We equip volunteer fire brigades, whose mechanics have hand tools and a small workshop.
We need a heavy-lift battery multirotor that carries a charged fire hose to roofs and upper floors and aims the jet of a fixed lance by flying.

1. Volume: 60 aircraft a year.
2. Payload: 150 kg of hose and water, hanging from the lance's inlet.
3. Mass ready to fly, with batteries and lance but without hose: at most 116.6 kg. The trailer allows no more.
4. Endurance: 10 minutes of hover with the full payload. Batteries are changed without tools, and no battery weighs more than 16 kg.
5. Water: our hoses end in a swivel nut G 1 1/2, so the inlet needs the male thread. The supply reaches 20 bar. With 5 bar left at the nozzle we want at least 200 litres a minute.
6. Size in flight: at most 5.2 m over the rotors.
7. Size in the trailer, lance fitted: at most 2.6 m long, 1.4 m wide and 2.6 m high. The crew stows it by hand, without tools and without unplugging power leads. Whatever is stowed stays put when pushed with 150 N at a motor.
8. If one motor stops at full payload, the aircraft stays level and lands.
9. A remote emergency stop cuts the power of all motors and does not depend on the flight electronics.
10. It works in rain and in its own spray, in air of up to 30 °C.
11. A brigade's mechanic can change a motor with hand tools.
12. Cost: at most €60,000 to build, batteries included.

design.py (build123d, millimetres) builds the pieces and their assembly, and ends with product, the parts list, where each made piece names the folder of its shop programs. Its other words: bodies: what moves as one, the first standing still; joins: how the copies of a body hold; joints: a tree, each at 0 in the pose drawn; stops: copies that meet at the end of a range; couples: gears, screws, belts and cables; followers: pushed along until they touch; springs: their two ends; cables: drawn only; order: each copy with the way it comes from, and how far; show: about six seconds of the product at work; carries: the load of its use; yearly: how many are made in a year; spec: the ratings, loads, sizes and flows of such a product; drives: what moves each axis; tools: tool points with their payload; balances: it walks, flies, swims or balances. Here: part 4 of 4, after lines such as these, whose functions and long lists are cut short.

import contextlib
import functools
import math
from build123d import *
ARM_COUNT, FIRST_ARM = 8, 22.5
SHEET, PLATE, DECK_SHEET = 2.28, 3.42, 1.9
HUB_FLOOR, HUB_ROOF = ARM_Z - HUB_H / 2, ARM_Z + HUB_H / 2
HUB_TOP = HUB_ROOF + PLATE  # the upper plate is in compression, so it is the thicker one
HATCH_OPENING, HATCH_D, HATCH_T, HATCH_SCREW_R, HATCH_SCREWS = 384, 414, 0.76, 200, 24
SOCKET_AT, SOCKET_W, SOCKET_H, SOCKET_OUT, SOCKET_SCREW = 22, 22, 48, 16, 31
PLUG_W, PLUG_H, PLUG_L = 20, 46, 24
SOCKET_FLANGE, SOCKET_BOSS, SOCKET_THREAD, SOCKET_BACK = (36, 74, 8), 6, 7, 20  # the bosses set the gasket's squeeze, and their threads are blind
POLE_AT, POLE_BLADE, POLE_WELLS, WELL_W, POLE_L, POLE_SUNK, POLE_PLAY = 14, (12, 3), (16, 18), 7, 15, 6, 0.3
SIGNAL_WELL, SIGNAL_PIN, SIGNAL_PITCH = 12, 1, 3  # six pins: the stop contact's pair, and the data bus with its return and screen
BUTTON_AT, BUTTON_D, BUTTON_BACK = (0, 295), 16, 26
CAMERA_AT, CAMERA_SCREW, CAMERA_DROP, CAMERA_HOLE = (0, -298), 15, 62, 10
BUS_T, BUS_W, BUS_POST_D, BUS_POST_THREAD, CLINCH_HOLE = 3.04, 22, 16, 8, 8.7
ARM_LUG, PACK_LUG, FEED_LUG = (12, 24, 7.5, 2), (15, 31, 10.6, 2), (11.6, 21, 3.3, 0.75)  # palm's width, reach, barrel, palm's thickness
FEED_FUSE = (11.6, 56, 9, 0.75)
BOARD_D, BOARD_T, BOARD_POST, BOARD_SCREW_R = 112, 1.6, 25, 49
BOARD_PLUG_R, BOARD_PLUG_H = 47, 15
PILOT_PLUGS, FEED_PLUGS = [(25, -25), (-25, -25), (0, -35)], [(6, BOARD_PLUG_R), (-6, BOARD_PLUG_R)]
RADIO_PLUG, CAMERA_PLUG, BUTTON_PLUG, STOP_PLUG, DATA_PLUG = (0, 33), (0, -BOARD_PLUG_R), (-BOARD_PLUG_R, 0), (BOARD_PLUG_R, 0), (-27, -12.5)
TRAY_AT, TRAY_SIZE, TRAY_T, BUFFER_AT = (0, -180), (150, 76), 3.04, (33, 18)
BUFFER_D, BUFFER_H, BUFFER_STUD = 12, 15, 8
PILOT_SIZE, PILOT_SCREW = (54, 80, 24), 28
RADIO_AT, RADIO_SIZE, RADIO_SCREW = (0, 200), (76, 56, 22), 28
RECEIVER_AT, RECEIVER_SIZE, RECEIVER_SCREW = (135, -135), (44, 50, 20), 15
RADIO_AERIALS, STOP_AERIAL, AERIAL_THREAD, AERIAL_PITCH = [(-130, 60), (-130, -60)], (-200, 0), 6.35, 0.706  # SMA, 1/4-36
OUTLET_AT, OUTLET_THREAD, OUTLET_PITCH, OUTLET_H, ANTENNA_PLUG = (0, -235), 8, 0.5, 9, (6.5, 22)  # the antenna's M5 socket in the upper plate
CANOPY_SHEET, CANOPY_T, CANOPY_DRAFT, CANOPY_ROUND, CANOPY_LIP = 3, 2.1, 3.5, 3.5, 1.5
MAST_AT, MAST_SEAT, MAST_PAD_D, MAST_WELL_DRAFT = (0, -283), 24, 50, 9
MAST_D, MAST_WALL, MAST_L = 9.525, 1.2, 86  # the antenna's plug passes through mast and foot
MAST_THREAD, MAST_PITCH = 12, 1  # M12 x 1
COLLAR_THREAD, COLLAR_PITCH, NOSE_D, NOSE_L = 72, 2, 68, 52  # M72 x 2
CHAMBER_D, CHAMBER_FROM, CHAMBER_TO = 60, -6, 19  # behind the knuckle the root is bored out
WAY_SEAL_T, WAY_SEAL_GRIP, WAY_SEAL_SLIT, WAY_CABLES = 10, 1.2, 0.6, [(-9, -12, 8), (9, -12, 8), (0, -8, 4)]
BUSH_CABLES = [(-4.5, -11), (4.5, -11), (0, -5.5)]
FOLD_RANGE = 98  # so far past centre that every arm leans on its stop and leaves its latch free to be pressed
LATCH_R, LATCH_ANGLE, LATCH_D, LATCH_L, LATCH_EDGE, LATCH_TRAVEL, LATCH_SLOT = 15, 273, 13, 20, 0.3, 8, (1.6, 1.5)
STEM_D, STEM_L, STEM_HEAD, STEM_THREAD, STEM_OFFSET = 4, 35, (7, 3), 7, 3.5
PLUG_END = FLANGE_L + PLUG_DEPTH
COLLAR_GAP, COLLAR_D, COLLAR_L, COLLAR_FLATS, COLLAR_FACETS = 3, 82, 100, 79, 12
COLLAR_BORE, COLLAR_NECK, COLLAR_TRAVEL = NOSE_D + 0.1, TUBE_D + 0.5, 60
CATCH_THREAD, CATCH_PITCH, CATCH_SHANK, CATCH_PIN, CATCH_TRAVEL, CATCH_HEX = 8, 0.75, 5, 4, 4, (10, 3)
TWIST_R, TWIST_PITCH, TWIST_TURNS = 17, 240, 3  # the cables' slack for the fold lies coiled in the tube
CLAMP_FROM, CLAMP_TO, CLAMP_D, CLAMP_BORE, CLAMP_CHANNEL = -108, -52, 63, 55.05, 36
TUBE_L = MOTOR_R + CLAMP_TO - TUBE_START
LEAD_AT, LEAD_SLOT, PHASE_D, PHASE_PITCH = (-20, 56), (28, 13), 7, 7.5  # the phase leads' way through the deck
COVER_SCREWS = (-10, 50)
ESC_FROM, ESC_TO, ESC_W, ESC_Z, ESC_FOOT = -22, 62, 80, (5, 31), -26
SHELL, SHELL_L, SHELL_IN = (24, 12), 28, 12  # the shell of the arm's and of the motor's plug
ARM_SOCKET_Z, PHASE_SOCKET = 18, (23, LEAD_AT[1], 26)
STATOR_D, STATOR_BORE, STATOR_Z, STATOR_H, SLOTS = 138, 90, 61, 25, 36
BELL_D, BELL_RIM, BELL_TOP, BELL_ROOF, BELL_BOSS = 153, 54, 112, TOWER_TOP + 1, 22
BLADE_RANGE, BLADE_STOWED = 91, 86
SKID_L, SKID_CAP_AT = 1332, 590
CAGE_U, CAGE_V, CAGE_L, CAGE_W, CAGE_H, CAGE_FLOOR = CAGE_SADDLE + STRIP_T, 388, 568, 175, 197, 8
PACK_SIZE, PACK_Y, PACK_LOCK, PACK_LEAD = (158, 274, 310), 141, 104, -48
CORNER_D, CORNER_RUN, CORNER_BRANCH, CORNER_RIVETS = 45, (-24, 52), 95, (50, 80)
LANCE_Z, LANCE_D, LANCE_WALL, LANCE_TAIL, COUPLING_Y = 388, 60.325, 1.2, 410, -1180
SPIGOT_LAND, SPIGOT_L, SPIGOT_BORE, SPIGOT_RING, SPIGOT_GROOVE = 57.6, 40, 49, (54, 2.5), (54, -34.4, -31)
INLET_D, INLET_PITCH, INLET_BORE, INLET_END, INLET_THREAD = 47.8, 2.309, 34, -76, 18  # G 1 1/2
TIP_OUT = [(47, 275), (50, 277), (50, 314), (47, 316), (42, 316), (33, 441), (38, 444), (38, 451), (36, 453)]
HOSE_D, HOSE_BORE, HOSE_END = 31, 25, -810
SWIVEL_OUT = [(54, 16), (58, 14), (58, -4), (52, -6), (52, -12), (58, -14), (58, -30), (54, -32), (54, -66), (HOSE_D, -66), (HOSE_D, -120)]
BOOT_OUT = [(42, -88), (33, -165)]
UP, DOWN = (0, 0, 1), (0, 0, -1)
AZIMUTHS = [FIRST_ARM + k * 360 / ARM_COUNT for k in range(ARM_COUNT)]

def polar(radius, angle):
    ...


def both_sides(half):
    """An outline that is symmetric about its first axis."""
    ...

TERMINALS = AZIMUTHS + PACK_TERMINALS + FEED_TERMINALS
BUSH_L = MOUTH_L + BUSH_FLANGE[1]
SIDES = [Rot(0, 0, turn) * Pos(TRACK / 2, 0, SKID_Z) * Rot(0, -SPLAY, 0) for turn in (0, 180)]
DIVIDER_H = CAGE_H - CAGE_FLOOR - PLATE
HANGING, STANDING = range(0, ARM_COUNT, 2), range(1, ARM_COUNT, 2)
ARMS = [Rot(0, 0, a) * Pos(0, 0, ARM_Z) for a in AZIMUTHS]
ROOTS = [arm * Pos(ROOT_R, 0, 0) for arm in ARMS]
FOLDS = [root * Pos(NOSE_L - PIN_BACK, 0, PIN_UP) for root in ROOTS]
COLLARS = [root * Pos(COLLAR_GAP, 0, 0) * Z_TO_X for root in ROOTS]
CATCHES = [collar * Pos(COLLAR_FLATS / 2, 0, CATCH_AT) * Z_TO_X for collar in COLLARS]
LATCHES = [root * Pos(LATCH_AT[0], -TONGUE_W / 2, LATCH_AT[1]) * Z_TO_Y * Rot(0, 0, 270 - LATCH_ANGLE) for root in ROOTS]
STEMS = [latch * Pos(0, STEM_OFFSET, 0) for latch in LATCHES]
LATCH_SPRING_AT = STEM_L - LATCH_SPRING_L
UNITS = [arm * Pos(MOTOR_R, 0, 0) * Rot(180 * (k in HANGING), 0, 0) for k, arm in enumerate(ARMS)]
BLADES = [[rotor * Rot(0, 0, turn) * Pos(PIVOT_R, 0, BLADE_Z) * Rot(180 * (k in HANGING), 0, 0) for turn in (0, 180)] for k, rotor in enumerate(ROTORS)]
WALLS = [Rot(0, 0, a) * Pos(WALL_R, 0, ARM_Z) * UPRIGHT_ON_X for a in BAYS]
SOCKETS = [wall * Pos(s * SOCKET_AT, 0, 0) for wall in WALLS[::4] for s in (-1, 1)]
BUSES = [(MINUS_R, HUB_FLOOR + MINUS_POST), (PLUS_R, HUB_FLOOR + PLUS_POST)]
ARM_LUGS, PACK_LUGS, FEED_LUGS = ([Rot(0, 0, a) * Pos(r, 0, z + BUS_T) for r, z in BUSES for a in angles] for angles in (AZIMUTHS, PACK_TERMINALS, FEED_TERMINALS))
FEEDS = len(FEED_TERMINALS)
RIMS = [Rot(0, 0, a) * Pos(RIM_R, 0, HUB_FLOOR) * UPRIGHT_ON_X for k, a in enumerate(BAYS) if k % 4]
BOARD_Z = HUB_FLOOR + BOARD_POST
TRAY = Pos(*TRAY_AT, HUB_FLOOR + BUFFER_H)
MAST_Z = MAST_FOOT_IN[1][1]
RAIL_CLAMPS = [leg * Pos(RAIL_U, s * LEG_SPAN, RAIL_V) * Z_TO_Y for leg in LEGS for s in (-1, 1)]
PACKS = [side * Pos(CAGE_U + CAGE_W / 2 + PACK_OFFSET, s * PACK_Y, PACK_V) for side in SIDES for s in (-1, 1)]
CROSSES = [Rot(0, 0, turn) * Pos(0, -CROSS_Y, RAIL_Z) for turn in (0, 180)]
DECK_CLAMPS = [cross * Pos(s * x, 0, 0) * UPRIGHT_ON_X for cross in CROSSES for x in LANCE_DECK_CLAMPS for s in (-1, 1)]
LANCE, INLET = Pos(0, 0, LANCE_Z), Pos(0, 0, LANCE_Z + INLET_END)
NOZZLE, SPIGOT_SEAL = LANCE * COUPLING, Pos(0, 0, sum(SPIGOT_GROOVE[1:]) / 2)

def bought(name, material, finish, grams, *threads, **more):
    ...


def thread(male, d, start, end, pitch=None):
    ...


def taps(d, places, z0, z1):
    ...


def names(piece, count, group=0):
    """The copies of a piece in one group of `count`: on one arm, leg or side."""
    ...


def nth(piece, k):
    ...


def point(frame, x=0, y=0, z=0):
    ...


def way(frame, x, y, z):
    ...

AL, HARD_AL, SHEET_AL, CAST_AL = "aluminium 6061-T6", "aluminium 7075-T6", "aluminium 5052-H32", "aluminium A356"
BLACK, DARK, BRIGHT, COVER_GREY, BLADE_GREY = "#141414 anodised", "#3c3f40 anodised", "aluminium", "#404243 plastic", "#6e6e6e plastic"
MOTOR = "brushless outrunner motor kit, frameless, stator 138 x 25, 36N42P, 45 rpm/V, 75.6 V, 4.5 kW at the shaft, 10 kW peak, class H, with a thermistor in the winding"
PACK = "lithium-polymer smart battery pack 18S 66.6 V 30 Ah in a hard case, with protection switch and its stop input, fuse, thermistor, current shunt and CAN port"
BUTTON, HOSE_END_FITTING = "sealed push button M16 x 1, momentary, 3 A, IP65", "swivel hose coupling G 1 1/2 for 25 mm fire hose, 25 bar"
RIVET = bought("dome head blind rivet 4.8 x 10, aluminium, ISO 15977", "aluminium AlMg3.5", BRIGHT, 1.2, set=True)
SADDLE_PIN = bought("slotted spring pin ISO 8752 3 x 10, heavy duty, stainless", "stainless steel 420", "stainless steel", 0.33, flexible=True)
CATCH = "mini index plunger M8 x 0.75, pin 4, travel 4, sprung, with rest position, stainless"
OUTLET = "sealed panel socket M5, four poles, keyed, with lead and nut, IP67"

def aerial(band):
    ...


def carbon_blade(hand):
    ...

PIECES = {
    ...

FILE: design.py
    "Camera": bought("pilot's video camera 12 V 3 W on its bracket, IP67", "aluminium", DARK, 70, *taps(4, [(s * CAMERA_SCREW, 0) for s in (-1, 1)], 0, -7)),
    "Buffer": bought("hollow silicone gel mount 12 x 15, two studs M3 x 8, 0.2 N/mm each way, for 35 to 55 g", "steel and silicone", "#7ab0d8 rubber", 3, thread(True, 3, (0, 0, 0), (0, 0, -BUFFER_STUD)),
                     thread(True, 3, (0, 0, BUFFER_H), (0, 0, BUFFER_H + BUFFER_STUD))),
    "Buffer nut": {"bought": "ISO10511 M3 stainless", "finish": "stainless steel"},
    "Tray nut": {"bought": "ISO10511 M3 stainless", "finish": "stainless steel"},
    "Flight controller": bought("flight controller 5 V 3 W, three inertial units, barometer, two supply inputs, eight PWM outputs, three CAN ports, latching plugs", "aluminium", "#e07820 paint", 110, *taps(3, both_sides([(0, PILOT_SCREW)]), 0, 8)),
    "Radio": bought("control and video link air unit 2.4 GHz, 12 V 6 W, two aerial sockets", "aluminium", BLACK, 100, *taps(3, [(s * RADIO_SCREW, 0) for s in (-1, 1)], 0, 8)),
    "Stop receiver": bought("wireless emergency stop receiver 868 MHz, coded, 18 to 100 V 1 W, four isolated relay contacts with line monitoring, and a ready contact", "aluminium", "yellow paint", 65,
                            *taps(3, [(s * RECEIVER_SCREW, 0) for s in (-1, 1)], 0, 8)),
    "Radio aerial": aerial("2.4 GHz"),
    "Stop aerial": aerial("868 MHz"),
    "Aerial nut": bought("SMA lock nut 1/4-36, 8 across flats", "brass", "nickel", 0.4, thread(False, AERIAL_THREAD, (0, 0, 0), (0, 0, 2), AERIAL_PITCH)),
    "Antenna socket": bought(OUTLET, "nickel brass", "nickel", 5, thread(True, OUTLET_THREAD, (0, 0, 0), (0, 0, -9), OUTLET_PITCH), thread(True, 5, (0, 0, OUTLET_H), (0, 0, 2), 0.5)),
    "Antenna socket nut": bought(OUTLET, "nickel brass", "nickel", 0.8, thread(False, OUTLET_THREAD, (0, 0, 0), (0, 0, 2.5), OUTLET_PITCH)),
    "Antenna plug": bought("cable plug M5, four poles, keyed, screw-locked, IP67", "nickel brass", "nickel", 2, thread(False, 5, (0, 0, -5), (0, 0, 0), 0.5)),
    "Antenna": bought("satellite positioning antenna with compass, 5 V 1 W, CAN", "ASA", "#dcdcdc plastic", 90),
    "Mast nut": bought("hex lock nut M12x1, 15 across flats, 2.5 high", "brass", "nickel", 1.9, thread(False, MAST_THREAD, (0, 0, 0), (0, 0, 2.5), MAST_PITCH)),
    "Root pin": bought("slotted spring pin ISO 8752 6 x 12, heavy duty, stainless", "stainless steel 420", "stainless steel", 1.6),
    "Fold pin": bought("dowel pin 8 m6 x 30, hardened stainless, ISO 8734 C1", "stainless steel 420", "stainless steel", 11.6),
    "Arm tube": bought(f"carbon fibre tube 55 x 51 x {TUBE_L}, 3K twill", "carbon fibre composite", "#262626 plastic", 563),
    "Collar seal": {"bought": "ORING 55x2"},
    "Catch screw": bought(CATCH, "stainless steel 303", "blackened steel", 4, thread(True, CATCH_THREAD, (0, 0, 0), (0, 0, -CATCH_SHANK), CATCH_PITCH)),
    "Catch plunger": bought(CATCH, "stainless steel 303 and PA6", "black plastic", 4),
    "Latch screw": bought("shoulder screw 4 x 35, M3, A2", "stainless steel 304", "stainless steel", 4.6, thread(True, 3, (0, 0, -1.5), (0, 0, -STEM_THREAD))),
    "Stator": bought(MOTOR, "electrical steel and copper", "copper", 1200),
    "Magnet ring": bought(MOTOR, "steel and NdFeB magnets", "steel", 450),
    "Bearing outer ring": {"bought": "BEARING 6003"},
    "Bearing inner ring": {"bought": "BEARING 6003"},
    "Shaft washer": bought("heavy washer 8.4 x 21 x 4, DIN 7349, A2", "stainless steel 304", "stainless steel", 9.1),
    "Speed controller": bought("sensorless motor speed controller 18S 80 V, 150 A, 250 A peak, isolated PWM input and CAN telemetry, thermistor input, potted, with heat sink and sealed fan 2 W", "aluminium", BLACK, 420,
                               *taps(3, [(x, 0) for x in COVER_SCREWS], ESC_FOOT, ESC_FOOT + 10)),
    "Anticlockwise blade": carbon_blade("anticlockwise"),
    "Clockwise blade": carbon_blade("clockwise"),
    "Pivot screw": {"bought": "ISO7380 M6x35 10.9", "finish": "zinc steel"},
    "Blade spring": bought("wave spring washer for bearing 6200, 29.6 x 24.7 x 0.4, 45 N", "stainless spring steel 301", "stainless steel", 0.66, flexible=True),
    "Skid rivet": RIVET,
    "Rack rivet": RIVET,
    "Leg pin": SADDLE_PIN,
    "Rail pin": SADDLE_PIN,
    "Battery pack": bought(PACK, "lithium-polymer cells in a plastic case", "#6a6a6a plastic", 10840, *taps(6, both_sides([(0, PACK_LOCK)]), 0, 12)),
    "Pack screw": bought("knurled thumb screw M6 x 14, cone point, with collar, head 24 x 15", "stainless steel 303", "blackened steel", 28, thread(True, 6, (0, 0, 0), (0, 0, -14))),
    "Tee seal": {"bought": "ORING 60x2"},
    "Bulkhead seal": {"bought": "ORING 54x2.5"},
    "Coupling seal": {"bought": "ORING 54x2.5"},
    "Nozzle gasket": bought("flat gasket 61 x 52 x 2, EPDM", "rubber EPDM", "black rubber", 2),
    "Tip gasket": bought("flat gasket 40 x 34 x 2, EPDM", "rubber EPDM", "black rubber", 0.8),
    "Hose gasket": bought("flat gasket 45 x 34 x 2, EPDM", "rubber EPDM", "black rubber", 1.6),
    "Hose swivel": bought(HOSE_END_FITTING, AL, BRIGHT, 330, thread(False, INLET_D, (0, 0, SWIVEL_OUT[0][1]), (0, 0, 0), INLET_PITCH)),
    "Hose ferrule": bought(HOSE_END_FITTING, AL, BLACK, 70),
    "Hose boot": bought(HOSE_END_FITTING, "rubber EPDM", "#d2d2d2 rubber", 55),
    "Hoop nut": {"bought": "ISO7040 M6 stainless", "finish": "stainless steel"},
}

# ---- Bodies, joints and drives
BODIES, JOINTS, STOPS, DRIVES, JOINS, COUPLES, FOLLOWERS, SPRINGS = {"frame": []}, [], [], [], [], [], [], []
RINGS = ["Minus bus-1", "Plus bus-1"]
UNLOCKED = 360 * COLLAR_TRAVEL // COLLAR_PITCH


def blade_of(k, i):
    return nth("Clockwise blade" if k in HANGING else "Anticlockwise blade", k // 2 * 2 + i)


def stowed(k):
    """Both blades of a rotor turned to lie along their arm."""
    return {f"blade {k + 1}{letter}": sign * BLADE_STOWED * (-1 if k in HANGING else 1) for letter, sign in (("a", 1), ("b", -1))}


def covers_of(k):
    counts = {"Rain hood": 1, "Hood screw": 2} if k in HANGING else {"Belly cover": 1, "Belly screw": 2, "Clamp cap": 1, "Cap screw": 2}
    return [name for piece, count in counts.items() for name in names(piece, count, k // 2)]


def share(counts, k):
    return [name for piece, count in counts.items() for name in names(piece, count, k)]


ON_ARM = {"Arm plug": 1, "Cable bush": 1, "Arm tube": 1, "Motor clamp": 1, "Pinch screw": 2, "Tube screw": 1, "Motor deck": 1, "Deck screw": 4, "Stator carrier": 1, "Motor screw": 4, "Stator": 1,
          "Bearing outer ring": 2, "Speed controller": 1, "Controller screw": 2, "Lead grommet": 1, "Controller plug": 1, "Motor plug": 1}
ON_COLLAR = {"Lock collar": 1, "Collar seal": 1, "Catch screw": 1}
ON_ROTOR = {"Motor shaft": 1, "Bearing inner ring": 2, "Bearing sleeve": 1, "Shaft washer": 1, "Shaft screw": 1, "Motor bell": 1, "Magnet ring": 1, "Propeller base": 1, "Propeller cap": 1,
            "Propeller screw": 4, "Blade pivot": 2, "Pivot screw": 2, "Blade washer": 4, "Blade spring": 2}

for k in range(ARM_COUNT):
    arm, collar, catch, latch, rotor, fold = (f"{word} {k + 1}" for word in ("arm", "collar", "catch", "latch", "rotor", "fold"))
    BODIES.update({arm: share(ON_ARM, k) + covers_of(k), collar: share(ON_COLLAR, k), catch: [nth("Catch plunger", k)], latch: [nth("Fold latch", k), nth("Latch screw", k)], rotor: share(ON_ROTOR, k)})
    FOLLOWERS.append({"joint": latch, "between": [nth("Fold latch", k), nth("Arm plug", k)], "toward": 1})
    SPRINGS.append({"copy": nth("Latch spring", k), "from": ["frame", point(STEMS[k], z=LATCH_SPRING_AT)], "to": [latch, point(STEMS[k], z=STEM_L)]})
    JOINTS += [
        {"name": fold, "type": "hinge", "on": "frame", "moves": arm, "at": point(FOLDS[k]), "axis": way(FOLDS[k], 0, -1, 0), "range": [0, FOLD_RANGE],
         "after": {catch: CATCH_TRAVEL, f"{collar}.turn": UNLOCKED, **stowed(k)}, "holds_by": [nth("Fold latch", k), nth("Arm plug", k)]},
        {"name": latch, "type": "slide", "on": "frame", "moves": latch, "at": point(LATCHES[k]), "axis": way(LATCHES[k], 0, 0, 1), "range": [0, LATCH_TRAVEL]},
        {"name": collar, "type": "turn-slide", "on": arm, "moves": collar, "at": point(COLLARS[k]), "axis": way(COLLARS[k], 0, 0, 1), "range": {"slide": [0, COLLAR_TRAVEL], "turn": [0, UNLOCKED]},
         "after": {catch: CATCH_TRAVEL}},
        {"name": catch, "type": "slide", "on": collar, "moves": catch, "at": point(CATCHES[k]), "axis": way(CATCHES[k], 0, 0, 1), "range": [0, CATCH_TRAVEL],
         "holds_by": [nth("Catch screw", k), nth("Catch plunger", k)]},
        {"name": rotor, "type": "hinge", "on": arm, "moves": rotor, "at": point(UNITS[k], z=STATOR_Z), "axis": way(UNITS[k], 0, 0, 1)},
    ]
    COUPLES.append({"follows": f"{collar}.slide", "drive": f"{collar}.turn", "ratio": COLLAR_PITCH / 360, "between": [nth("Lock collar", k), nth("Arm root", k)]})
    STOPS += [{"joint": fold, "at": end, "between": [nth("Arm plug", k), nth("Arm root", k)]} for end in (0, FOLD_RANGE)]
    DRIVES.append({"joint": rotor, "by": [nth("Stator", k), nth("Magnet ring", k)], "rated": 24, "peak": 40, "speed": 13800})
    for i, letter in enumerate("ab"):
        leaf = f"blade {k + 1}{letter}"
        BODIES[leaf] = [blade_of(k, i)]
        JOINTS.append({"name": leaf, "type": "hinge", "on": rotor, "moves": leaf, "at": point(BLADES[k][i]), "axis": UP, "range": [-BLADE_RANGE, BLADE_RANGE],
                       "holds_by": [nth("Blade washer", 4 * k + 2 + i), blade_of(k, i)]})
        STOPS += [{"joint": leaf, "at": end, "between": [blade_of(k, i), nth("Propeller base", k)]} for end in (-BLADE_RANGE, BLADE_RANGE)]
    JOINS += [[nth(a, k), nth(b, k), how] for a, b, how in (("Fold pin", "Arm root", "press"), ("Arm plug", "Arm tube", "glue"), ("Motor clamp", "Arm tube", "clamp"), ("Stator", "Stator carrier", "glue"),
                                                            ("Magnet ring", "Motor bell", "glue"), ("Motor shaft", "Motor bell", "press"), ("Cable bush", "Arm plug", "press"), ("Root seal", "Arm root", "press"),
                                                            ("Lead grommet", "Motor deck", "press"), ("Latch screw", "Fold latch", "glue"))]
    JOINS += [[nth(plug, k), nth("Speed controller", k), "press"] for plug in ("Controller plug", "Motor plug")]
    JOINS += [[nth("Shaft screw", k), nth("Motor shaft", k), "glue"]] + [[screw, nth("Motor bell", k), "glue"] for screw in share({"Propeller screw": 4, "Pivot screw": 2}, k)]
    JOINS += [[nth("Bearing outer ring", 2 * k + i), nth("Stator carrier", k), "press"] for i in range(2)]
    JOINS += [[pin, nth("Arm root", k), "press"] for pin in names("Root pin", 2, k) + names("Root pin", 2, ARM_COUNT + k)]
for side in range(2):
    walls = [nth("Cage inner wall", side), nth("Cage outer wall", side)]
    JOINS += [[panel, wall, "weld"] for wall in walls for panel in share({"Cage end": 2, "Cage floor": 1, "Cage divider": 1}, side)]
    JOINS += [[piece, nth("Cage floor", side), "weld"] for piece in share({"Cage end": 2, "Cage divider": 1, "Pack locator": 4}, side)]
    JOINS += [[cap, nth("Skid", side), "press"] for cap in names("Skid cap", 2, side)]
    for i in range(2):
        JOINS += [[nth("Skid tee", 2 * side + i), tube, "glue"] for tube in (nth("Skid", side), nth("Leg hoop", (side + i) % 2))]
    JOINS += [[nth(corner, side), tube, "glue"] for corner, rail in (("Left corner", side), ("Right corner", 1 - side)) for tube in (nth("Cross tube", side), nth("Rail", rail))]
JOINS += [[nut, bus, "press"] for pole, bus in enumerate(RINGS) for nut in names("Terminal nut", len(TERMINALS), pole)]
JOINS += [[nth("Pack plug", i), nth("Pack socket", i), "snap"] for i in range(4)]
JOINS += [[pin, saddle, "press"] for pin, saddle in zip(names("Leg pin", 16) + names("Rail pin", 12), names("Cage saddle", 8) + names("Leg saddle", 8) + names("Rail saddle", 12))]
JOINS += [[piece, plate, "glue"] for piece in names("Side wall", 6) + names("Socket wall", 2) for plate in ("Lower plate-1", "Upper plate-1")]
JOINS += [[piece, "Lower plate-1", "glue"] for piece in names("Skirt rim", 6) + ["Camera-1"]]  # the camera's foot is bedded over its lead's hole
JOINS += [["Hose ferrule-1", "Hose swivel-1", "crimp"], ["Hose boot-1", "Hose swivel-1", "press"]]
JOINS += [["Mast-1", "Mast foot-1", "glue"], ["Antenna-1", "Mast-1", "glue"], ["Lance tee-1", "Lance tube-1", "glue"], ["Port bush-1", "Lance tee-1", "glue"]]
JOINS += [["Lance tube-1", fitting, "crimp"] for fitting in ("Nozzle coupling-1", "Bulkhead-1")] + [[bearer, "Cross tube-1", "glue"] for bearer in names("Tapped saddle", 2, 7)]


# ---- Order of assembly
def put(copies, direction, travel, **more):
    return {"put": [copies] if isinstance(copies, str) else copies, "from": direction, "travel": travel, **more}


def group(name, first, steps, direction, travel):
    """Built aside on its first piece, then brought in whole."""
    return [{"group": name, "steps": [{"put": [first]}, *steps]}, put("@" + name, direction, travel)]


def lug_steps(pole):
    """Each lug comes on its finished lead; an arm's harness is threaded through root and tube later, plug first."""
    screws = names("Lug screw", 8, pole) + names("Lug screw", 4, 4 + pole) + names("Lug screw", FEEDS, 8 + pole)
    return [put(share({"Arm lug": 8, "Pack lug": 4}, pole) + names(("Feed lug", "Feed fuse")[pole], FEEDS), UP, 50), put(screws, UP, 50)]


def avionics_steps():
    tray = group("pilot", "Pilot tray-1", [put("Flight controller-1", UP, 20), put(names("Pilot screw", 2), DOWN, 20)], UP, 40)
    return [put(names("Buffer", 4) + ["Radio-1", "Stop receiver-1"], UP, 30), put(names("Buffer nut", 4) + names("Radio screw", 4), DOWN, 20), *tray, put(names("Tray nut", 4), UP, 40),
            put(["Camera-1", "Arming button-1", "Stop aerial-1"] + names("Radio aerial", 2), DOWN, 40), put(names("Camera screw", 2) + ["Button nut-1"] + names("Aerial nut", 3), UP, 60)]


def hub_steps():
    steps = [{"put": ["Lower plate-1"]}, put(names("Minus post", 4) + names("Plus post", 4) + names("Board standoff", 4), UP, 30), put(names("Bus foot screw", 8) + names("Standoff screw", 4), DOWN, 20),
             *(step for pole, bus in enumerate(RINGS) for step in group(f"ring {pole + 1}", bus, [put(names("Terminal nut", len(TERMINALS), pole), DOWN, 20)], UP, 60)),
             put(names("Bus screw", 8), UP, 50), *(step for pole in range(2) for step in lug_steps(pole)),
             put("Power board-1", UP, 40), put(names("Board screw", 4), UP, 40), *avionics_steps(),
             put(names("Arm root", 8) + names("Hub post", 4), UP, 90), put(names("Lower root screw", 32) + names("Root pin", 16), DOWN, 20),
             *({"put": [nth("Root seal", k)], "path": [list(Vector(way(root, -1, 0, 0)) * (WAY_SEAL_T + 8)), [0, 0, 90]]} for k, root in enumerate(ROOTS)),
             put(names("Hoop saddle", 4), DOWN, 40), put(names("Leg hoop", 2), DOWN, 60), put(names("Hoop cap", 4), DOWN, 40), put(names("Hoop screw", 8), DOWN, 80), put(names("Hoop nut", 4), UP, 90),
             put(names("Side wall", 6), UP, 90)]
    for side, wall in enumerate(WALLS[::4]):
        sockets = [put(names(piece, 2, side), way(wall, 0, 0, -1), 20) for piece in ("Socket gasket", "Pack socket")]
        steps += group(f"socket wall {side + 1}", nth("Socket wall", side), [*sockets, put(names("Socket screw", 4, side), way(wall, 0, 0, 1), 20)], UP, 90)
    steps += group("roof", "Upper plate-1", [put("Antenna socket-1", UP, 20), put("Antenna socket nut-1", DOWN, 20)], UP, 40) + [put(names("Upper root screw", 32) + names("Post screw", 4), UP, 60), put(names("Root pin", 16, 1), UP, 20)]
    return steps + [put(nth("Skirt rim", i), way(rim, 0, 0, 1), 30) for i, rim in enumerate(RIMS)]


def gear_steps():
    steps = []
    for side, frame in enumerate(SIDES):
        ends = [way(frame, 0, s, 0) for s in (-1, 1)]
        fittings = [put(nth(piece, 2 * side + i), ends[i], travel) for piece, travel in (("Skid tee", SKID_L / 2), ("Skid cap", 90)) for i in range(2)]
        steps += group(f"skid {side + 1}", nth("Skid", side), fittings, way(frame, 0, 0, -1), 70) + [put(names("Skid rivet", 4, side), way(frame, 1, 0, 0), 20)]
    return steps


def rack_steps():
    frame = []
    for side, cross in enumerate(CROSSES):
        corners = [put(nth(corner, side), way(cross, hand, 0, 0), CORNER_BRANCH) for corner, hand in (("Left corner", 1), ("Right corner", -1))]
        frame += group(f"rack end {side + 1}", nth("Cross tube", side), corners, way(cross, 0, -1, 0), 90)
    frame.insert(0, put("Rail-2", UP, 50))
    frame += [put(names("Rack rivet", 8), UP, 20), put(names("Rack rivet", 4, 2), DOWN, 20)]
    frame += [put(names("Rail pin", 12)[8:], UP, 20), put(names("Rail saddle", 14)[8:], UP, 40), put(names("Tapped saddle", 2, 7), UP, 40), put(names("Lance deck", 2), UP, 40)]
    for i in range(len(DECK_CLAMPS)):
        frame += [put(nth("Tapped saddle", len(RAIL_CLAMPS) + i), DOWN, 40), put(names("Rack deck screw", 2, i), UP, 50)]
    frame += [put(names("Lance saddle", 2), UP, 40), put(names("Lance foot screw", 4), UP, 90), put(names("Tapped saddle", 2, 6), DOWN, 40), put(names("Lance clamp screw", 4), UP, 90)]
    steps, clamps = [], []
    for side, place in enumerate(SIDES):
        out, inward = way(place, 1, 0, 0), way(place, -1, 0, 0)
        frame += [put(names("Rail pin", 4, side), out, 40), put(names("Rail saddle", 4, side), out, 90)]
        steps += [put(names("Leg pin", 4, 2 + side), inward, 20), put(names("Leg saddle", 4, side), inward, 40)]
        for leg in (2 * side, 2 * side + 1):
            clamps += [put(names("Tapped saddle", 2, leg), inward, 30), put(names("Leg strap", 2, 4 + leg), out, 40), put(names("Rack screw", 4, leg), out, 90)]
    return steps + group("rack", "Rail-1", frame, DOWN, 400) + clamps


def cage_steps():
    clamps, cages = [], []
    for side, place in enumerate(SIDES):
        out, inward, along = way(place, 1, 0, 0), way(place, -1, 0, 0), way(place, 0, 0, 1)
        clamps += [put(names("Leg pin", 4, side), out, 20), put(names("Cage saddle", 4, side), out, 40), put(names("Leg strap", 4, side), inward, 40), put(names("Cage strip", 2, side), out, 30)]
        clamps += [{"put": names("Cage clamp screw", 4, 2 * side + i), "path": [list(Vector(inward) * 90), list(Vector(way(place, 0, s, 0)) * 200)]} for i, s in enumerate((-1, 1))]
        panels = [put(nth("Cage floor", side), out, 20), put(names("Pack locator", 4, side), along, 20), put(share({"Cage end": 2, "Cage divider": 1}, side), out, 20), put(nth("Cage outer wall", side), out, 20)]
        cages += group(f"cage {side + 1}", nth("Cage inner wall", side), panels, out, 40) + [put(names("Cage screw", 8, side), out, 20)]
    return clamps + cages


def pack_steps():
    """As in service: the packs go in under the spread arms."""
    steps = []
    for i, pack in enumerate(PACKS):
        lift, out = Vector(way(pack, 0, 0, 1)) * (DIVIDER_H + 1), Vector(way(pack, 1, 0, 0)) * CAGE_W
        steps += [{"put": [nth("Battery pack", i)], "path": [list(lift), list(out)]}, put(nth("Pack screw", i), way(pack, 0, 0, -1), 20), put(nth("Pack plug", i), way(SOCKETS[i], 0, 0, 1), 25)]
    return steps


def arm_steps(k):
    out, top, under = way(ROOTS[k], 1, 0, 0), way(UNITS[k], 0, 0, 1), way(UNITS[k], 0, 0, -1)
    across, back = way(ROOTS[k], 0, 1, 0), way(ROOTS[k], -1, 0, 0)
    plug = group(f"plug {k + 1}", nth("Arm plug", k), [put(nth("Cable bush", k), out, PLUG_END)], back, PLUG_END + 10)
    steps = [*group(f"boom {k + 1}", nth("Arm tube", k), plug, out, 30), put(nth("Fold pin", k), across, 60)]
    steps += [put(nth("Fold latch", k), way(ROOTS[k], 0, -1, 0), 40), put(nth("Latch spring", k), across, 40), put(nth("Latch screw", k), across, 60)]
    steps += group(f"lock {k + 1}", nth("Lock collar", k), [put(nth("Collar seal", k), out, 20)], out, TUBE_L + COLLAR_L)
    steps += [put([nth("Catch screw", k), nth("Catch plunger", k)], DOWN, 20), put(nth("Motor clamp", k), out, 80), put(nth("Tube screw", k), way(UNITS[k], 0, -1, 0), 20), put(names("Pinch screw", 2, k), under, 30)]
    bearings = [put([nth("Bearing outer ring", 2 * k + i), nth("Bearing inner ring", 2 * k + i)], direction, 20) for i, direction in enumerate((under, top))]
    mount = [bearings[0], put(nth("Bearing sleeve", k), top, 60), bearings[1], put(nth("Motor deck", k), under, 20), put(names("Motor screw", 4, k), under, 30), put(nth("Lead grommet", k), under, 20)]
    steps += group(f"mount {k + 1}", nth("Stator carrier", k), mount, top, 40) + [put(names("Deck screw", 4, k), top, 70), put(nth("Stator", k), top, 50)]
    steps += group(f"bell {k + 1}", nth("Motor bell", k), [put(nth("Motor shaft", k), top, 80), put(nth("Magnet ring", k), under, 60)], top, 70)
    steps += [put(nth("Shaft washer", k), under, 90), put(nth("Shaft screw", k), under, 90), put(nth("Speed controller", k), under, 80), put(names("Controller screw", 2, k), under, 80)]
    steps += [{"put": [nth("Controller plug", k)], "path": [list(Vector(back) * (SHELL_IN + 1)), list(Vector(under) * 80)]}, put(nth("Motor plug", k), under, 60)]
    cover, *rest = covers_of(k)
    steps += [put(cover, under, 120), put(rest[:2], under, 30)]
    return steps + ([put(rest[2], top, 60), put(rest[3:], top, 70)] if k in STANDING else [])


def propeller_steps(k):
    top = way(UNITS[k], 0, 0, 1)
    layers = [[nth("Propeller base", k)], names("Blade pivot", 2, k), names("Blade washer", 2, 2 * k), [blade_of(k, i) for i in range(2)], names("Blade washer", 2, 2 * k + 1), names("Blade spring", 2, k),
              [nth("Propeller cap", k)], names("Propeller screw", 4, k) + names("Pivot screw", 2, k)]
    return [put(layer, top, 40) for layer in layers]


def outfit_steps():
    forward, aft = [0, -1, 0], [0, 1, 0]
    steps = [put("Hatch gasket-1", UP, 20), put("Hatch-1", UP, 20), put(names("Hatch screw", HATCH_SCREWS), UP, 20), put("Antenna plug-1", UP, 20)]
    steps += group("canopy", "Canopy-1", [put("Mast foot-1", UP, 70), put("Mast nut-1", DOWN, 100), put("Mast-1", UP, 60), put("Antenna-1", UP, 20)], UP, 120) + [put(names("Canopy screw", 8), UP, 100)]
    lance = [*group("tail", "Bulkhead-1", [put("Bulkhead seal-1", forward, 20)], aft, SPIGOT_L + 10),
             *group("tee", "Lance tee-1", [put("Tee seal-1", forward, 40), put("Tee seal-2", aft, 60)], aft, LANCE_TAIL + 60), put("Port bush-1", DOWN, 70),
             *group("head", "Nozzle coupling-1", [put("Coupling seal-1", aft, 20)], forward, SPIGOT_L + 10), *(put(piece, forward, 70) for piece in ("Nozzle gasket-1", "Nozzle-1", "Tip gasket-1", "Nozzle tip-1"))]
    steps += [{"group": "lance", "steps": [{"put": ["Lance tube-1"]}, *lance]}, {"put": ["@lance"], "path": [[0, 0, 110], [0, -1000, 0]]}, put(names("Lance cap", 2), UP, 40), put(names("Lance screw", 4), UP, 40)]
    return steps + [put("Hose gasket-1", DOWN, 20), put(["Hose swivel-1", "Hose ferrule-1", "Hose boot-1"], DOWN, 60)]


ORDER = hub_steps() + gear_steps() + rack_steps() + cage_steps() + [step for k in range(ARM_COUNT) for step in arm_steps(k)] + outfit_steps() + pack_steps() + [step for k in range(ARM_COUNT) for step in propeller_steps(k)]


# ---- Cables
def stop(body, frame, place, heading):
    return [body, point(frame, *place), way(frame, *heading)]


def cable(d, finish, *stops):
    return {"d": d, "finish": finish, "through": list(stops)}


WORLD, OUTWARD, RISING, FALLING, FORWARD, AFT = Pos(), (1, 0, 0), UP, DOWN, (0, -1, 0), (0, 1, 0)
POLES = ((-1, "black rubber"), (1, "red rubber"))


def lug_end(place, lug):
    return stop("frame", place, (lug[1], 0, lug[2] / 2 + 0.2), OUTWARD)


def pack_cables(i):
    socket, side = SOCKETS[i], (-1, 1)[i % 2]
    loop = [stop("frame", socket, (0, 0, SHEET + SOCKET_OUT + PLUG_L), RISING), stop("frame", socket, (side * 38, -46, 137), (side * 0.8, -1, 0.6)),
            stop("frame", PACKS[i], (PACK_LEAD, 0, PACK_SIZE[2] + 12), FALLING)]
    inner = [cable(11, colour, lug_end(PACK_LUGS[4 * pole + i], PACK_LUG), stop("frame", socket, (0, POLE_AT * sign, -SOCKET_BACK), RISING)) for pole, (sign, colour) in enumerate(POLES)]
    return [cable(24, "#6a6a6a rubber", *loop), *inner]


def arm_cables(k):
    arm, root, unit, flip = f"arm {k + 1}", ROOTS[k], UNITS[k], -1 if k in HANGING else 1

    def onward(clock, in_hub, in_seal, in_bush):
        """Through the root's seal and the plug's bush, then coiled in the tube from the angle `clock` on."""
        start, lean, y, z = NOSE_L + PLUG_END + 110, 2 * math.pi * TWIST_R / TWIST_PITCH, *in_seal[:2]
        coil = [stop(arm, root, (start + TWIST_PITCH * step / 4, *polar(TWIST_R, clock + 90 * step)), (1, *polar(lean, clock + 90 * step + 90))) for step in range(4 * TWIST_TURNS + 1)]
        return [stop("frame", root, (-140, *in_hub), OUTWARD), *(stop("frame", root, (x, y, z), OUTWARD) for x in (-40, CHAMBER_TO)), stop(arm, root, (NOSE_L + BUSH_L, *in_bush), OUTWARD), *coil,
                *(stop(arm, unit, (x, flip * y * 0.7, ARM_SOCKET_Z - 1), OUTWARD) for x in (CLAMP_TO - 30, ESC_FROM + SHELL_IN - SHELL_L))]

    def motor_lead(d, finish, y, inset=0):
        """Down from the winding through the deck, and in a loop up to the motor's plug."""
        x, back, plug_x = LEAD_AT[0] + inset, PHASE_SOCKET[2] + SHELL_IN - SHELL_L, PHASE_SOCKET[0] - inset
        return cable(d, finish, stop(arm, unit, (x, y, STATOR_Z - 6), FALLING), stop(arm, unit, (x, y, back), FALLING),
                     stop(arm, unit, ((x + plug_x) / 2, y, back - (plug_x - x) / 2), OUTWARD), stop(arm, unit, (plug_x, y, back), RISING))

    power = [cable(8, colour, lug_end(ARM_LUGS[ARM_COUNT * pole + k], ARM_LUG), *onward(90 - 90 * sign, (12, 7 * sign), WAY_CABLES[pole], BUSH_CABLES[pole])) for pole, (sign, colour) in enumerate(POLES)]
    signal = cable(4, "grey rubber", board_plug(polar(BOARD_PLUG_R, AZIMUTHS[k])), stop("frame", ARMS[k], (BOARD_PLUG_R + 21, 0, 24), OUTWARD), *onward(90, (0, 16), WAY_CABLES[2], BUSH_CABLES[2]))
    thermistor = motor_lead(2, "white rubber", LEAD_AT[1] - PHASE_PITCH / 2, PHASE_D / 2 - 1)
    return [*power, signal, thermistor, *(motor_lead(PHASE_D, "black rubber", LEAD_AT[1] + s * PHASE_PITCH) for s in (-1, 0, 1))]


def board_plug(place):
    return stop("frame", WORLD, (*place, BOARD_Z + BOARD_T + BOARD_PLUG_H), RISING)


def on_floor(place, heading):
    """A place in the hub; its height counts from the lower plate."""
    return stop("frame", Pos(0, 0, HUB_FLOOR), place, heading)


def lead(d, finish, start, *onward):
    return cable(d, finish, start, *(on_floor(place, heading) for place, heading in onward))


def hub_cables():
    left, right, low, high, roof = (-1, 0, 0), OUTWARD, 10, 64, HUB_TOP - HUB_FLOOR
    pilot_z, plug_z, radio_y, receiver_y = BUFFER_H + TRAY_T + PILOT_SIZE[2] / 2, BOARD_POST + BOARD_T + BOARD_PLUG_H, RADIO_AT[1] - RADIO_SIZE[1] / 2, RECEIVER_AT[1] + RECEIVER_SIZE[1] / 2
    cables = []
    for i, (x, y) in enumerate(FEED_PLUGS):
        for pole, ((sign, colour), lug) in enumerate(zip(POLES, (FEED_LUG, FEED_FUSE))):
            place, rise = FEED_LUGS[FEEDS * pole + i], high - (BUSES[pole][1] + BUS_T - HUB_FLOOR)
            turn = [stop("frame", place, (lug[1] + 14, 2 * sign, rise / 2 + 2), RISING), stop("frame", place, (lug[1], 2 * sign, rise + 2), left)]
            cables.append(cable(2, colour, lug_end(place, lug), *turn, on_floor((x + sign, y + 22, high), FORWARD), on_floor((x + sign, y, plug_z), FALLING)))
    for pole, ((sign, colour), lug) in enumerate(zip(POLES, (FEED_LUG, FEED_FUSE))):  # the stop receiver's feed passes behind the tray, to the receiver's far end
        x, y, lane = RECEIVER_AT[0] + 2 * sign, RECEIVER_AT[1] - RECEIVER_SIZE[1] / 2, TRAY_AT[1] + TRAY_SIZE[1] / 2 + 5
        place, z = FEED_LUGS[FEEDS * pole + 2], BUSES[pole][1] + BUS_T - HUB_FLOOR
        cables.append(lead(2, colour, lug_end(place, lug), ((30, lane, z), right), ((70, lane, low + 2 * sign), right), ((x - 20, y - 20, low), (1, -0.3, 0)), ((x, y, low), AFT)))
    cables += [lead(5, "grey rubber", board_plug((x, y)), ((x * 0.8, y - 23, high), FORWARD), ((x * 0.3, -85, high), FORWARD), ((x * 0.3, TRAY_AT[1] + PILOT_SIZE[1] / 2, pilot_z), FORWARD)) for x, y in PILOT_PLUGS]
    coaxial = [((-35, radio_y - 22, low), left), ((-85, 125, low), (-0.7, -1, 0))], [((-30, radio_y - 28, low), left), ((-100, 100, low), (-0.5, -1, 0)), ((-115, 0, 16), FORWARD)]
    for start, route, (x, y) in zip((-12, -6), coaxial, RADIO_AERIALS):
        cables.append(lead(2.5, "black rubber", on_floor((start, radio_y, low), FORWARD), *route, ((x, y + 4, 6), FORWARD)))
    for i, socket in enumerate(SOCKETS):  # the stop leads run under the rings, the packs' data leads over them
        x, y, _ = point(socket)
        outward, start, inner = (math.copysign(1, x), 0, 0), RECEIVER_AT[0] + 6 - 4 * i, math.copysign(SIGNAL_PITCH, -x * y)
        cables.append(cable(3, "yellow rubber", on_floor((start, receiver_y, low), AFT), on_floor((start + 50 * outward[0], y / 3, low), outward), on_floor((180 * outward[0] + 20, y / 3, low), outward),
                            stop("frame", socket, (inner, -SIGNAL_PITCH / 2, -SOCKET_BACK), RISING)))
        cables.append(cable(3, "blue rubber", board_plug(DATA_PLUG), on_floor((DATA_PLUG[0] + 30 * outward[0], y / 8 - 6, high + 8), outward), on_floor((180 * outward[0], y / 8, high + 4), outward),
                            stop("frame", socket, (inner, SIGNAL_PITCH / 2, -SOCKET_BACK), RISING)))
    loop = [((x, y - 150, roof + 20), (y, -x, 0)) for x, y in (polar(45, a) for a in (180, 90, 0))]
    return cables + [
        lead(4, "grey rubber", board_plug(RADIO_PLUG), ((0, RADIO_PLUG[1] + 27, high + 6), AFT), ((0, radio_y - 70, high + 2), AFT), ((4, radio_y - 25, 35), (0, 0.3, -1)), ((6, radio_y, low + 1), AFT)),
        lead(4, "black rubber", board_plug(CAMERA_PLUG), ((6, CAMERA_PLUG[1] - 26, high + 7), FORWARD), ((16, CAMERA_AT[1] + 50, high - 10), FORWARD), ((*CAMERA_AT, 15), FALLING), ((*CAMERA_AT, -SHEET), FALLING)),
        lead(3, "grey rubber", board_plug(BUTTON_PLUG), ((BUTTON_PLUG[0] + 3, 22, high + 7), AFT), ((-25, 150, high + 4), AFT), ((0, BUTTON_AT[1] - 30, high - 10), AFT), ((*BUTTON_AT, BUTTON_BACK - SHEET), FALLING)),
        lead(3, "grey rubber", board_plug(STOP_PLUG), ((STOP_PLUG[0] + 14, -10, high + 6), (1, -0.7, 0)), ((RECEIVER_AT[0] - 5, -75, high - 15), (0.5, -0.2, -1)), ((RECEIVER_AT[0] + 11, receiver_y, low), FORWARD)),
        lead(2.5, "black rubber", on_floor((RECEIVER_AT[0] - 11, receiver_y, low), AFT), ((85, -16, low), left), ((-140, -16, low), left), ((STOP_AERIAL[0] + 4, STOP_AERIAL[1], 6), left)),
        lead(3.5, "black rubber", stop("frame", TRAY, (0, -PILOT_SIZE[1] / 2, TRAY_T + PILOT_SIZE[2] / 2), FORWARD), ((*OUTLET_AT, pilot_z + 15), RISING), ((*OUTLET_AT, roof - 9), RISING)),
        # the antenna's lead has a loop of slack, so that the canopy can be laid aside while it is plugged in
        lead(3.5, "black rubber", on_floor((*OUTLET_AT, roof + OUTLET_H + ANTENNA_PLUG[1] - 5), RISING), ((-6, OUTLET_AT[1] + 16, roof + 42), (-0.5, 1, 0)), *loop, ((18, OUTLET_AT[1], roof + 4), (-0.4, -1, 0)),
             ((2, MAST_AT[1] + 13, roof + 3), (-0.3, -1, 0)), ((*MAST_AT, roof + 16), RISING), ((*MAST_AT, roof + MAST_SEAT + CANOPY_T + MAST_Z + MAST_L), RISING)),
    ]


HOSE = cable(HOSE_D, "#c4c4c4 rubber", stop("frame", INLET, (0, 0, BOOT_OUT[-1][1]), FALLING), stop("frame", WORLD, (0, 0, HOSE_END), FALLING))
CABLES = [c for i in range(len(PACKS)) for c in pack_cables(i)] + [c for k in range(ARM_COUNT) for c in arm_cables(k)] + hub_cables() + [HOSE]

ALL = range(1, ARM_COUNT + 1)
product = {
    "name": "Heavy-lift firefighting octocopter",
    "yearly": 60,
    "pieces": PIECES,
    "bodies": BODIES,
    "joins": JOINS,
    "joints": JOINTS,
    "stops": STOPS,
    "couples": COUPLES,
    "followers": FOLLOWERS,
    "springs": SPRINGS,
    "drives": DRIVES,
    "tools": [{"on": "Lance tee-1", "at": point(INLET), "payload_kg": 150}],
    "carries": [{"on": ["Lance tee-1"], "newtons": 1470}],
    "balances": True,
    # Main rail: four packs in parallel, 66.6 V (75.6 V full), 550 A in loaded hover and 1200 A for seconds. Each pack has its own fuse and solid-state switch; its sleeved pair of 35 mm2
    #   goes through a 300 A plug (500 A peak) to the two bus rings: 138 A and 300 A each, or 183 A and 400 A with one pack out. Rings and lugs are lacquered once they are bolted up.
    # Pack data: each pack reports its current, charge, cell voltages, temperature and the state of its switch, by its plug's signal pins and the board, to a CAN port of the flight controller.
    #   That adds the four currents, refuses to arm with a pack missing or off, and in flight warns of a weak, hot or lost pack and shortens the time left.
    # Motors 1 to 8: a 16 mm2 pair in a braided sleeve from the rings through root, fold and tube to a plug on the speed controller, 69 A hovering and 150 A peak; three phase leads
    #   of 16 mm2 and the thermistor's pair from the stator to a second plug there, 96 A and 189 A. The controllers feed their own fans, sense the rotor from its windings and brake it
    #   electrically: no encoder or brake is wired. They report speed, current and winding temperature on a second CAN bus: the pilot is warned at 145 C, and at 160 C the aircraft descends, which lays hose down.
    # Power board: two feeds of 0.34 mm2, each fused at 2 A on the plus ring. Each makes a 5 V 1 A rail of its own for one of the flight controller's two inputs: 0.6 A, and 0.2 A for the antenna
    #   with its compass. Two 12 V 1 A rails draw on both, each from a current-limited converter behind a fuse of its own: one for the radio, 0.5 A, and one for the camera outside, 0.25 A.
    #   The board also divides the main rail down for the flight controller, and passes video and the serial link to the radio, whose two aerials hang under the hub on coaxial leads.
    # Signals: each speed controller has a PWM output of the flight controller to itself, through its own resistor, latching plug and shielded lead. The bus that they share only reports.
    # Arming: the button under the tail is only read on the ground, and starts nothing; the pilot then arms from the handset, outside the rotors.
    # Stop: a guarded mushroom button on a transmitter of its own works the stop receiver, which has its own feed from the rings, fused at 2 A, and shares nothing with board, flight controller or radio.
    #   Its four contacts go by the plugs' signal pins to the packs' switches, which take the main rail off all eight drives and stay off. The contacts close to stop, so that a broken lead or lost link
    #   doesn't drop the aircraft. The receiver watches its link and each lead's end resistor; while its ready contact is open the flight controller refuses to arm, or in flight calls for a landing.
    "cables": CABLES,
    "order": ORDER,
    "show": [
        {"move": {f"rotor {n}": 2160 for n in ALL}, "seconds": 3, "steady": True},
        {"move": {f"catch {n}": CATCH_TRAVEL for n in ALL}, "seconds": 0.3},
        {"move": {**{f"collar {n}.turn": UNLOCKED for n in ALL}, **{blade: angle for k in range(ARM_COUNT) for blade, angle in stowed(k).items()}}, "seconds": 1.5},
        {"move": {f"fold {n}": FOLD_RANGE for n in ALL}, "seconds": 2},
    ],
    "spec": {
        "grams": 107800 + 8800,
        "volts": 66.6,
        "loads": [{"on": "Propeller base-2", "newtons": 540, "way": UP, "at": point(UNITS[1], z=BELL_TOP)}, {"in": "Lance tube-1", "bar": 20}],
        "mates": [["Lance tee-1", "G1 1/2"]],
        "flows": [{"of": "water", "bar": 20, "in": point(INLET, z=BOOT_OUT[-1][1] + 5), "out": point(NOZZLE, z=TIP_OUT[-1][1] - 15), "bore": 12}],
    },
}
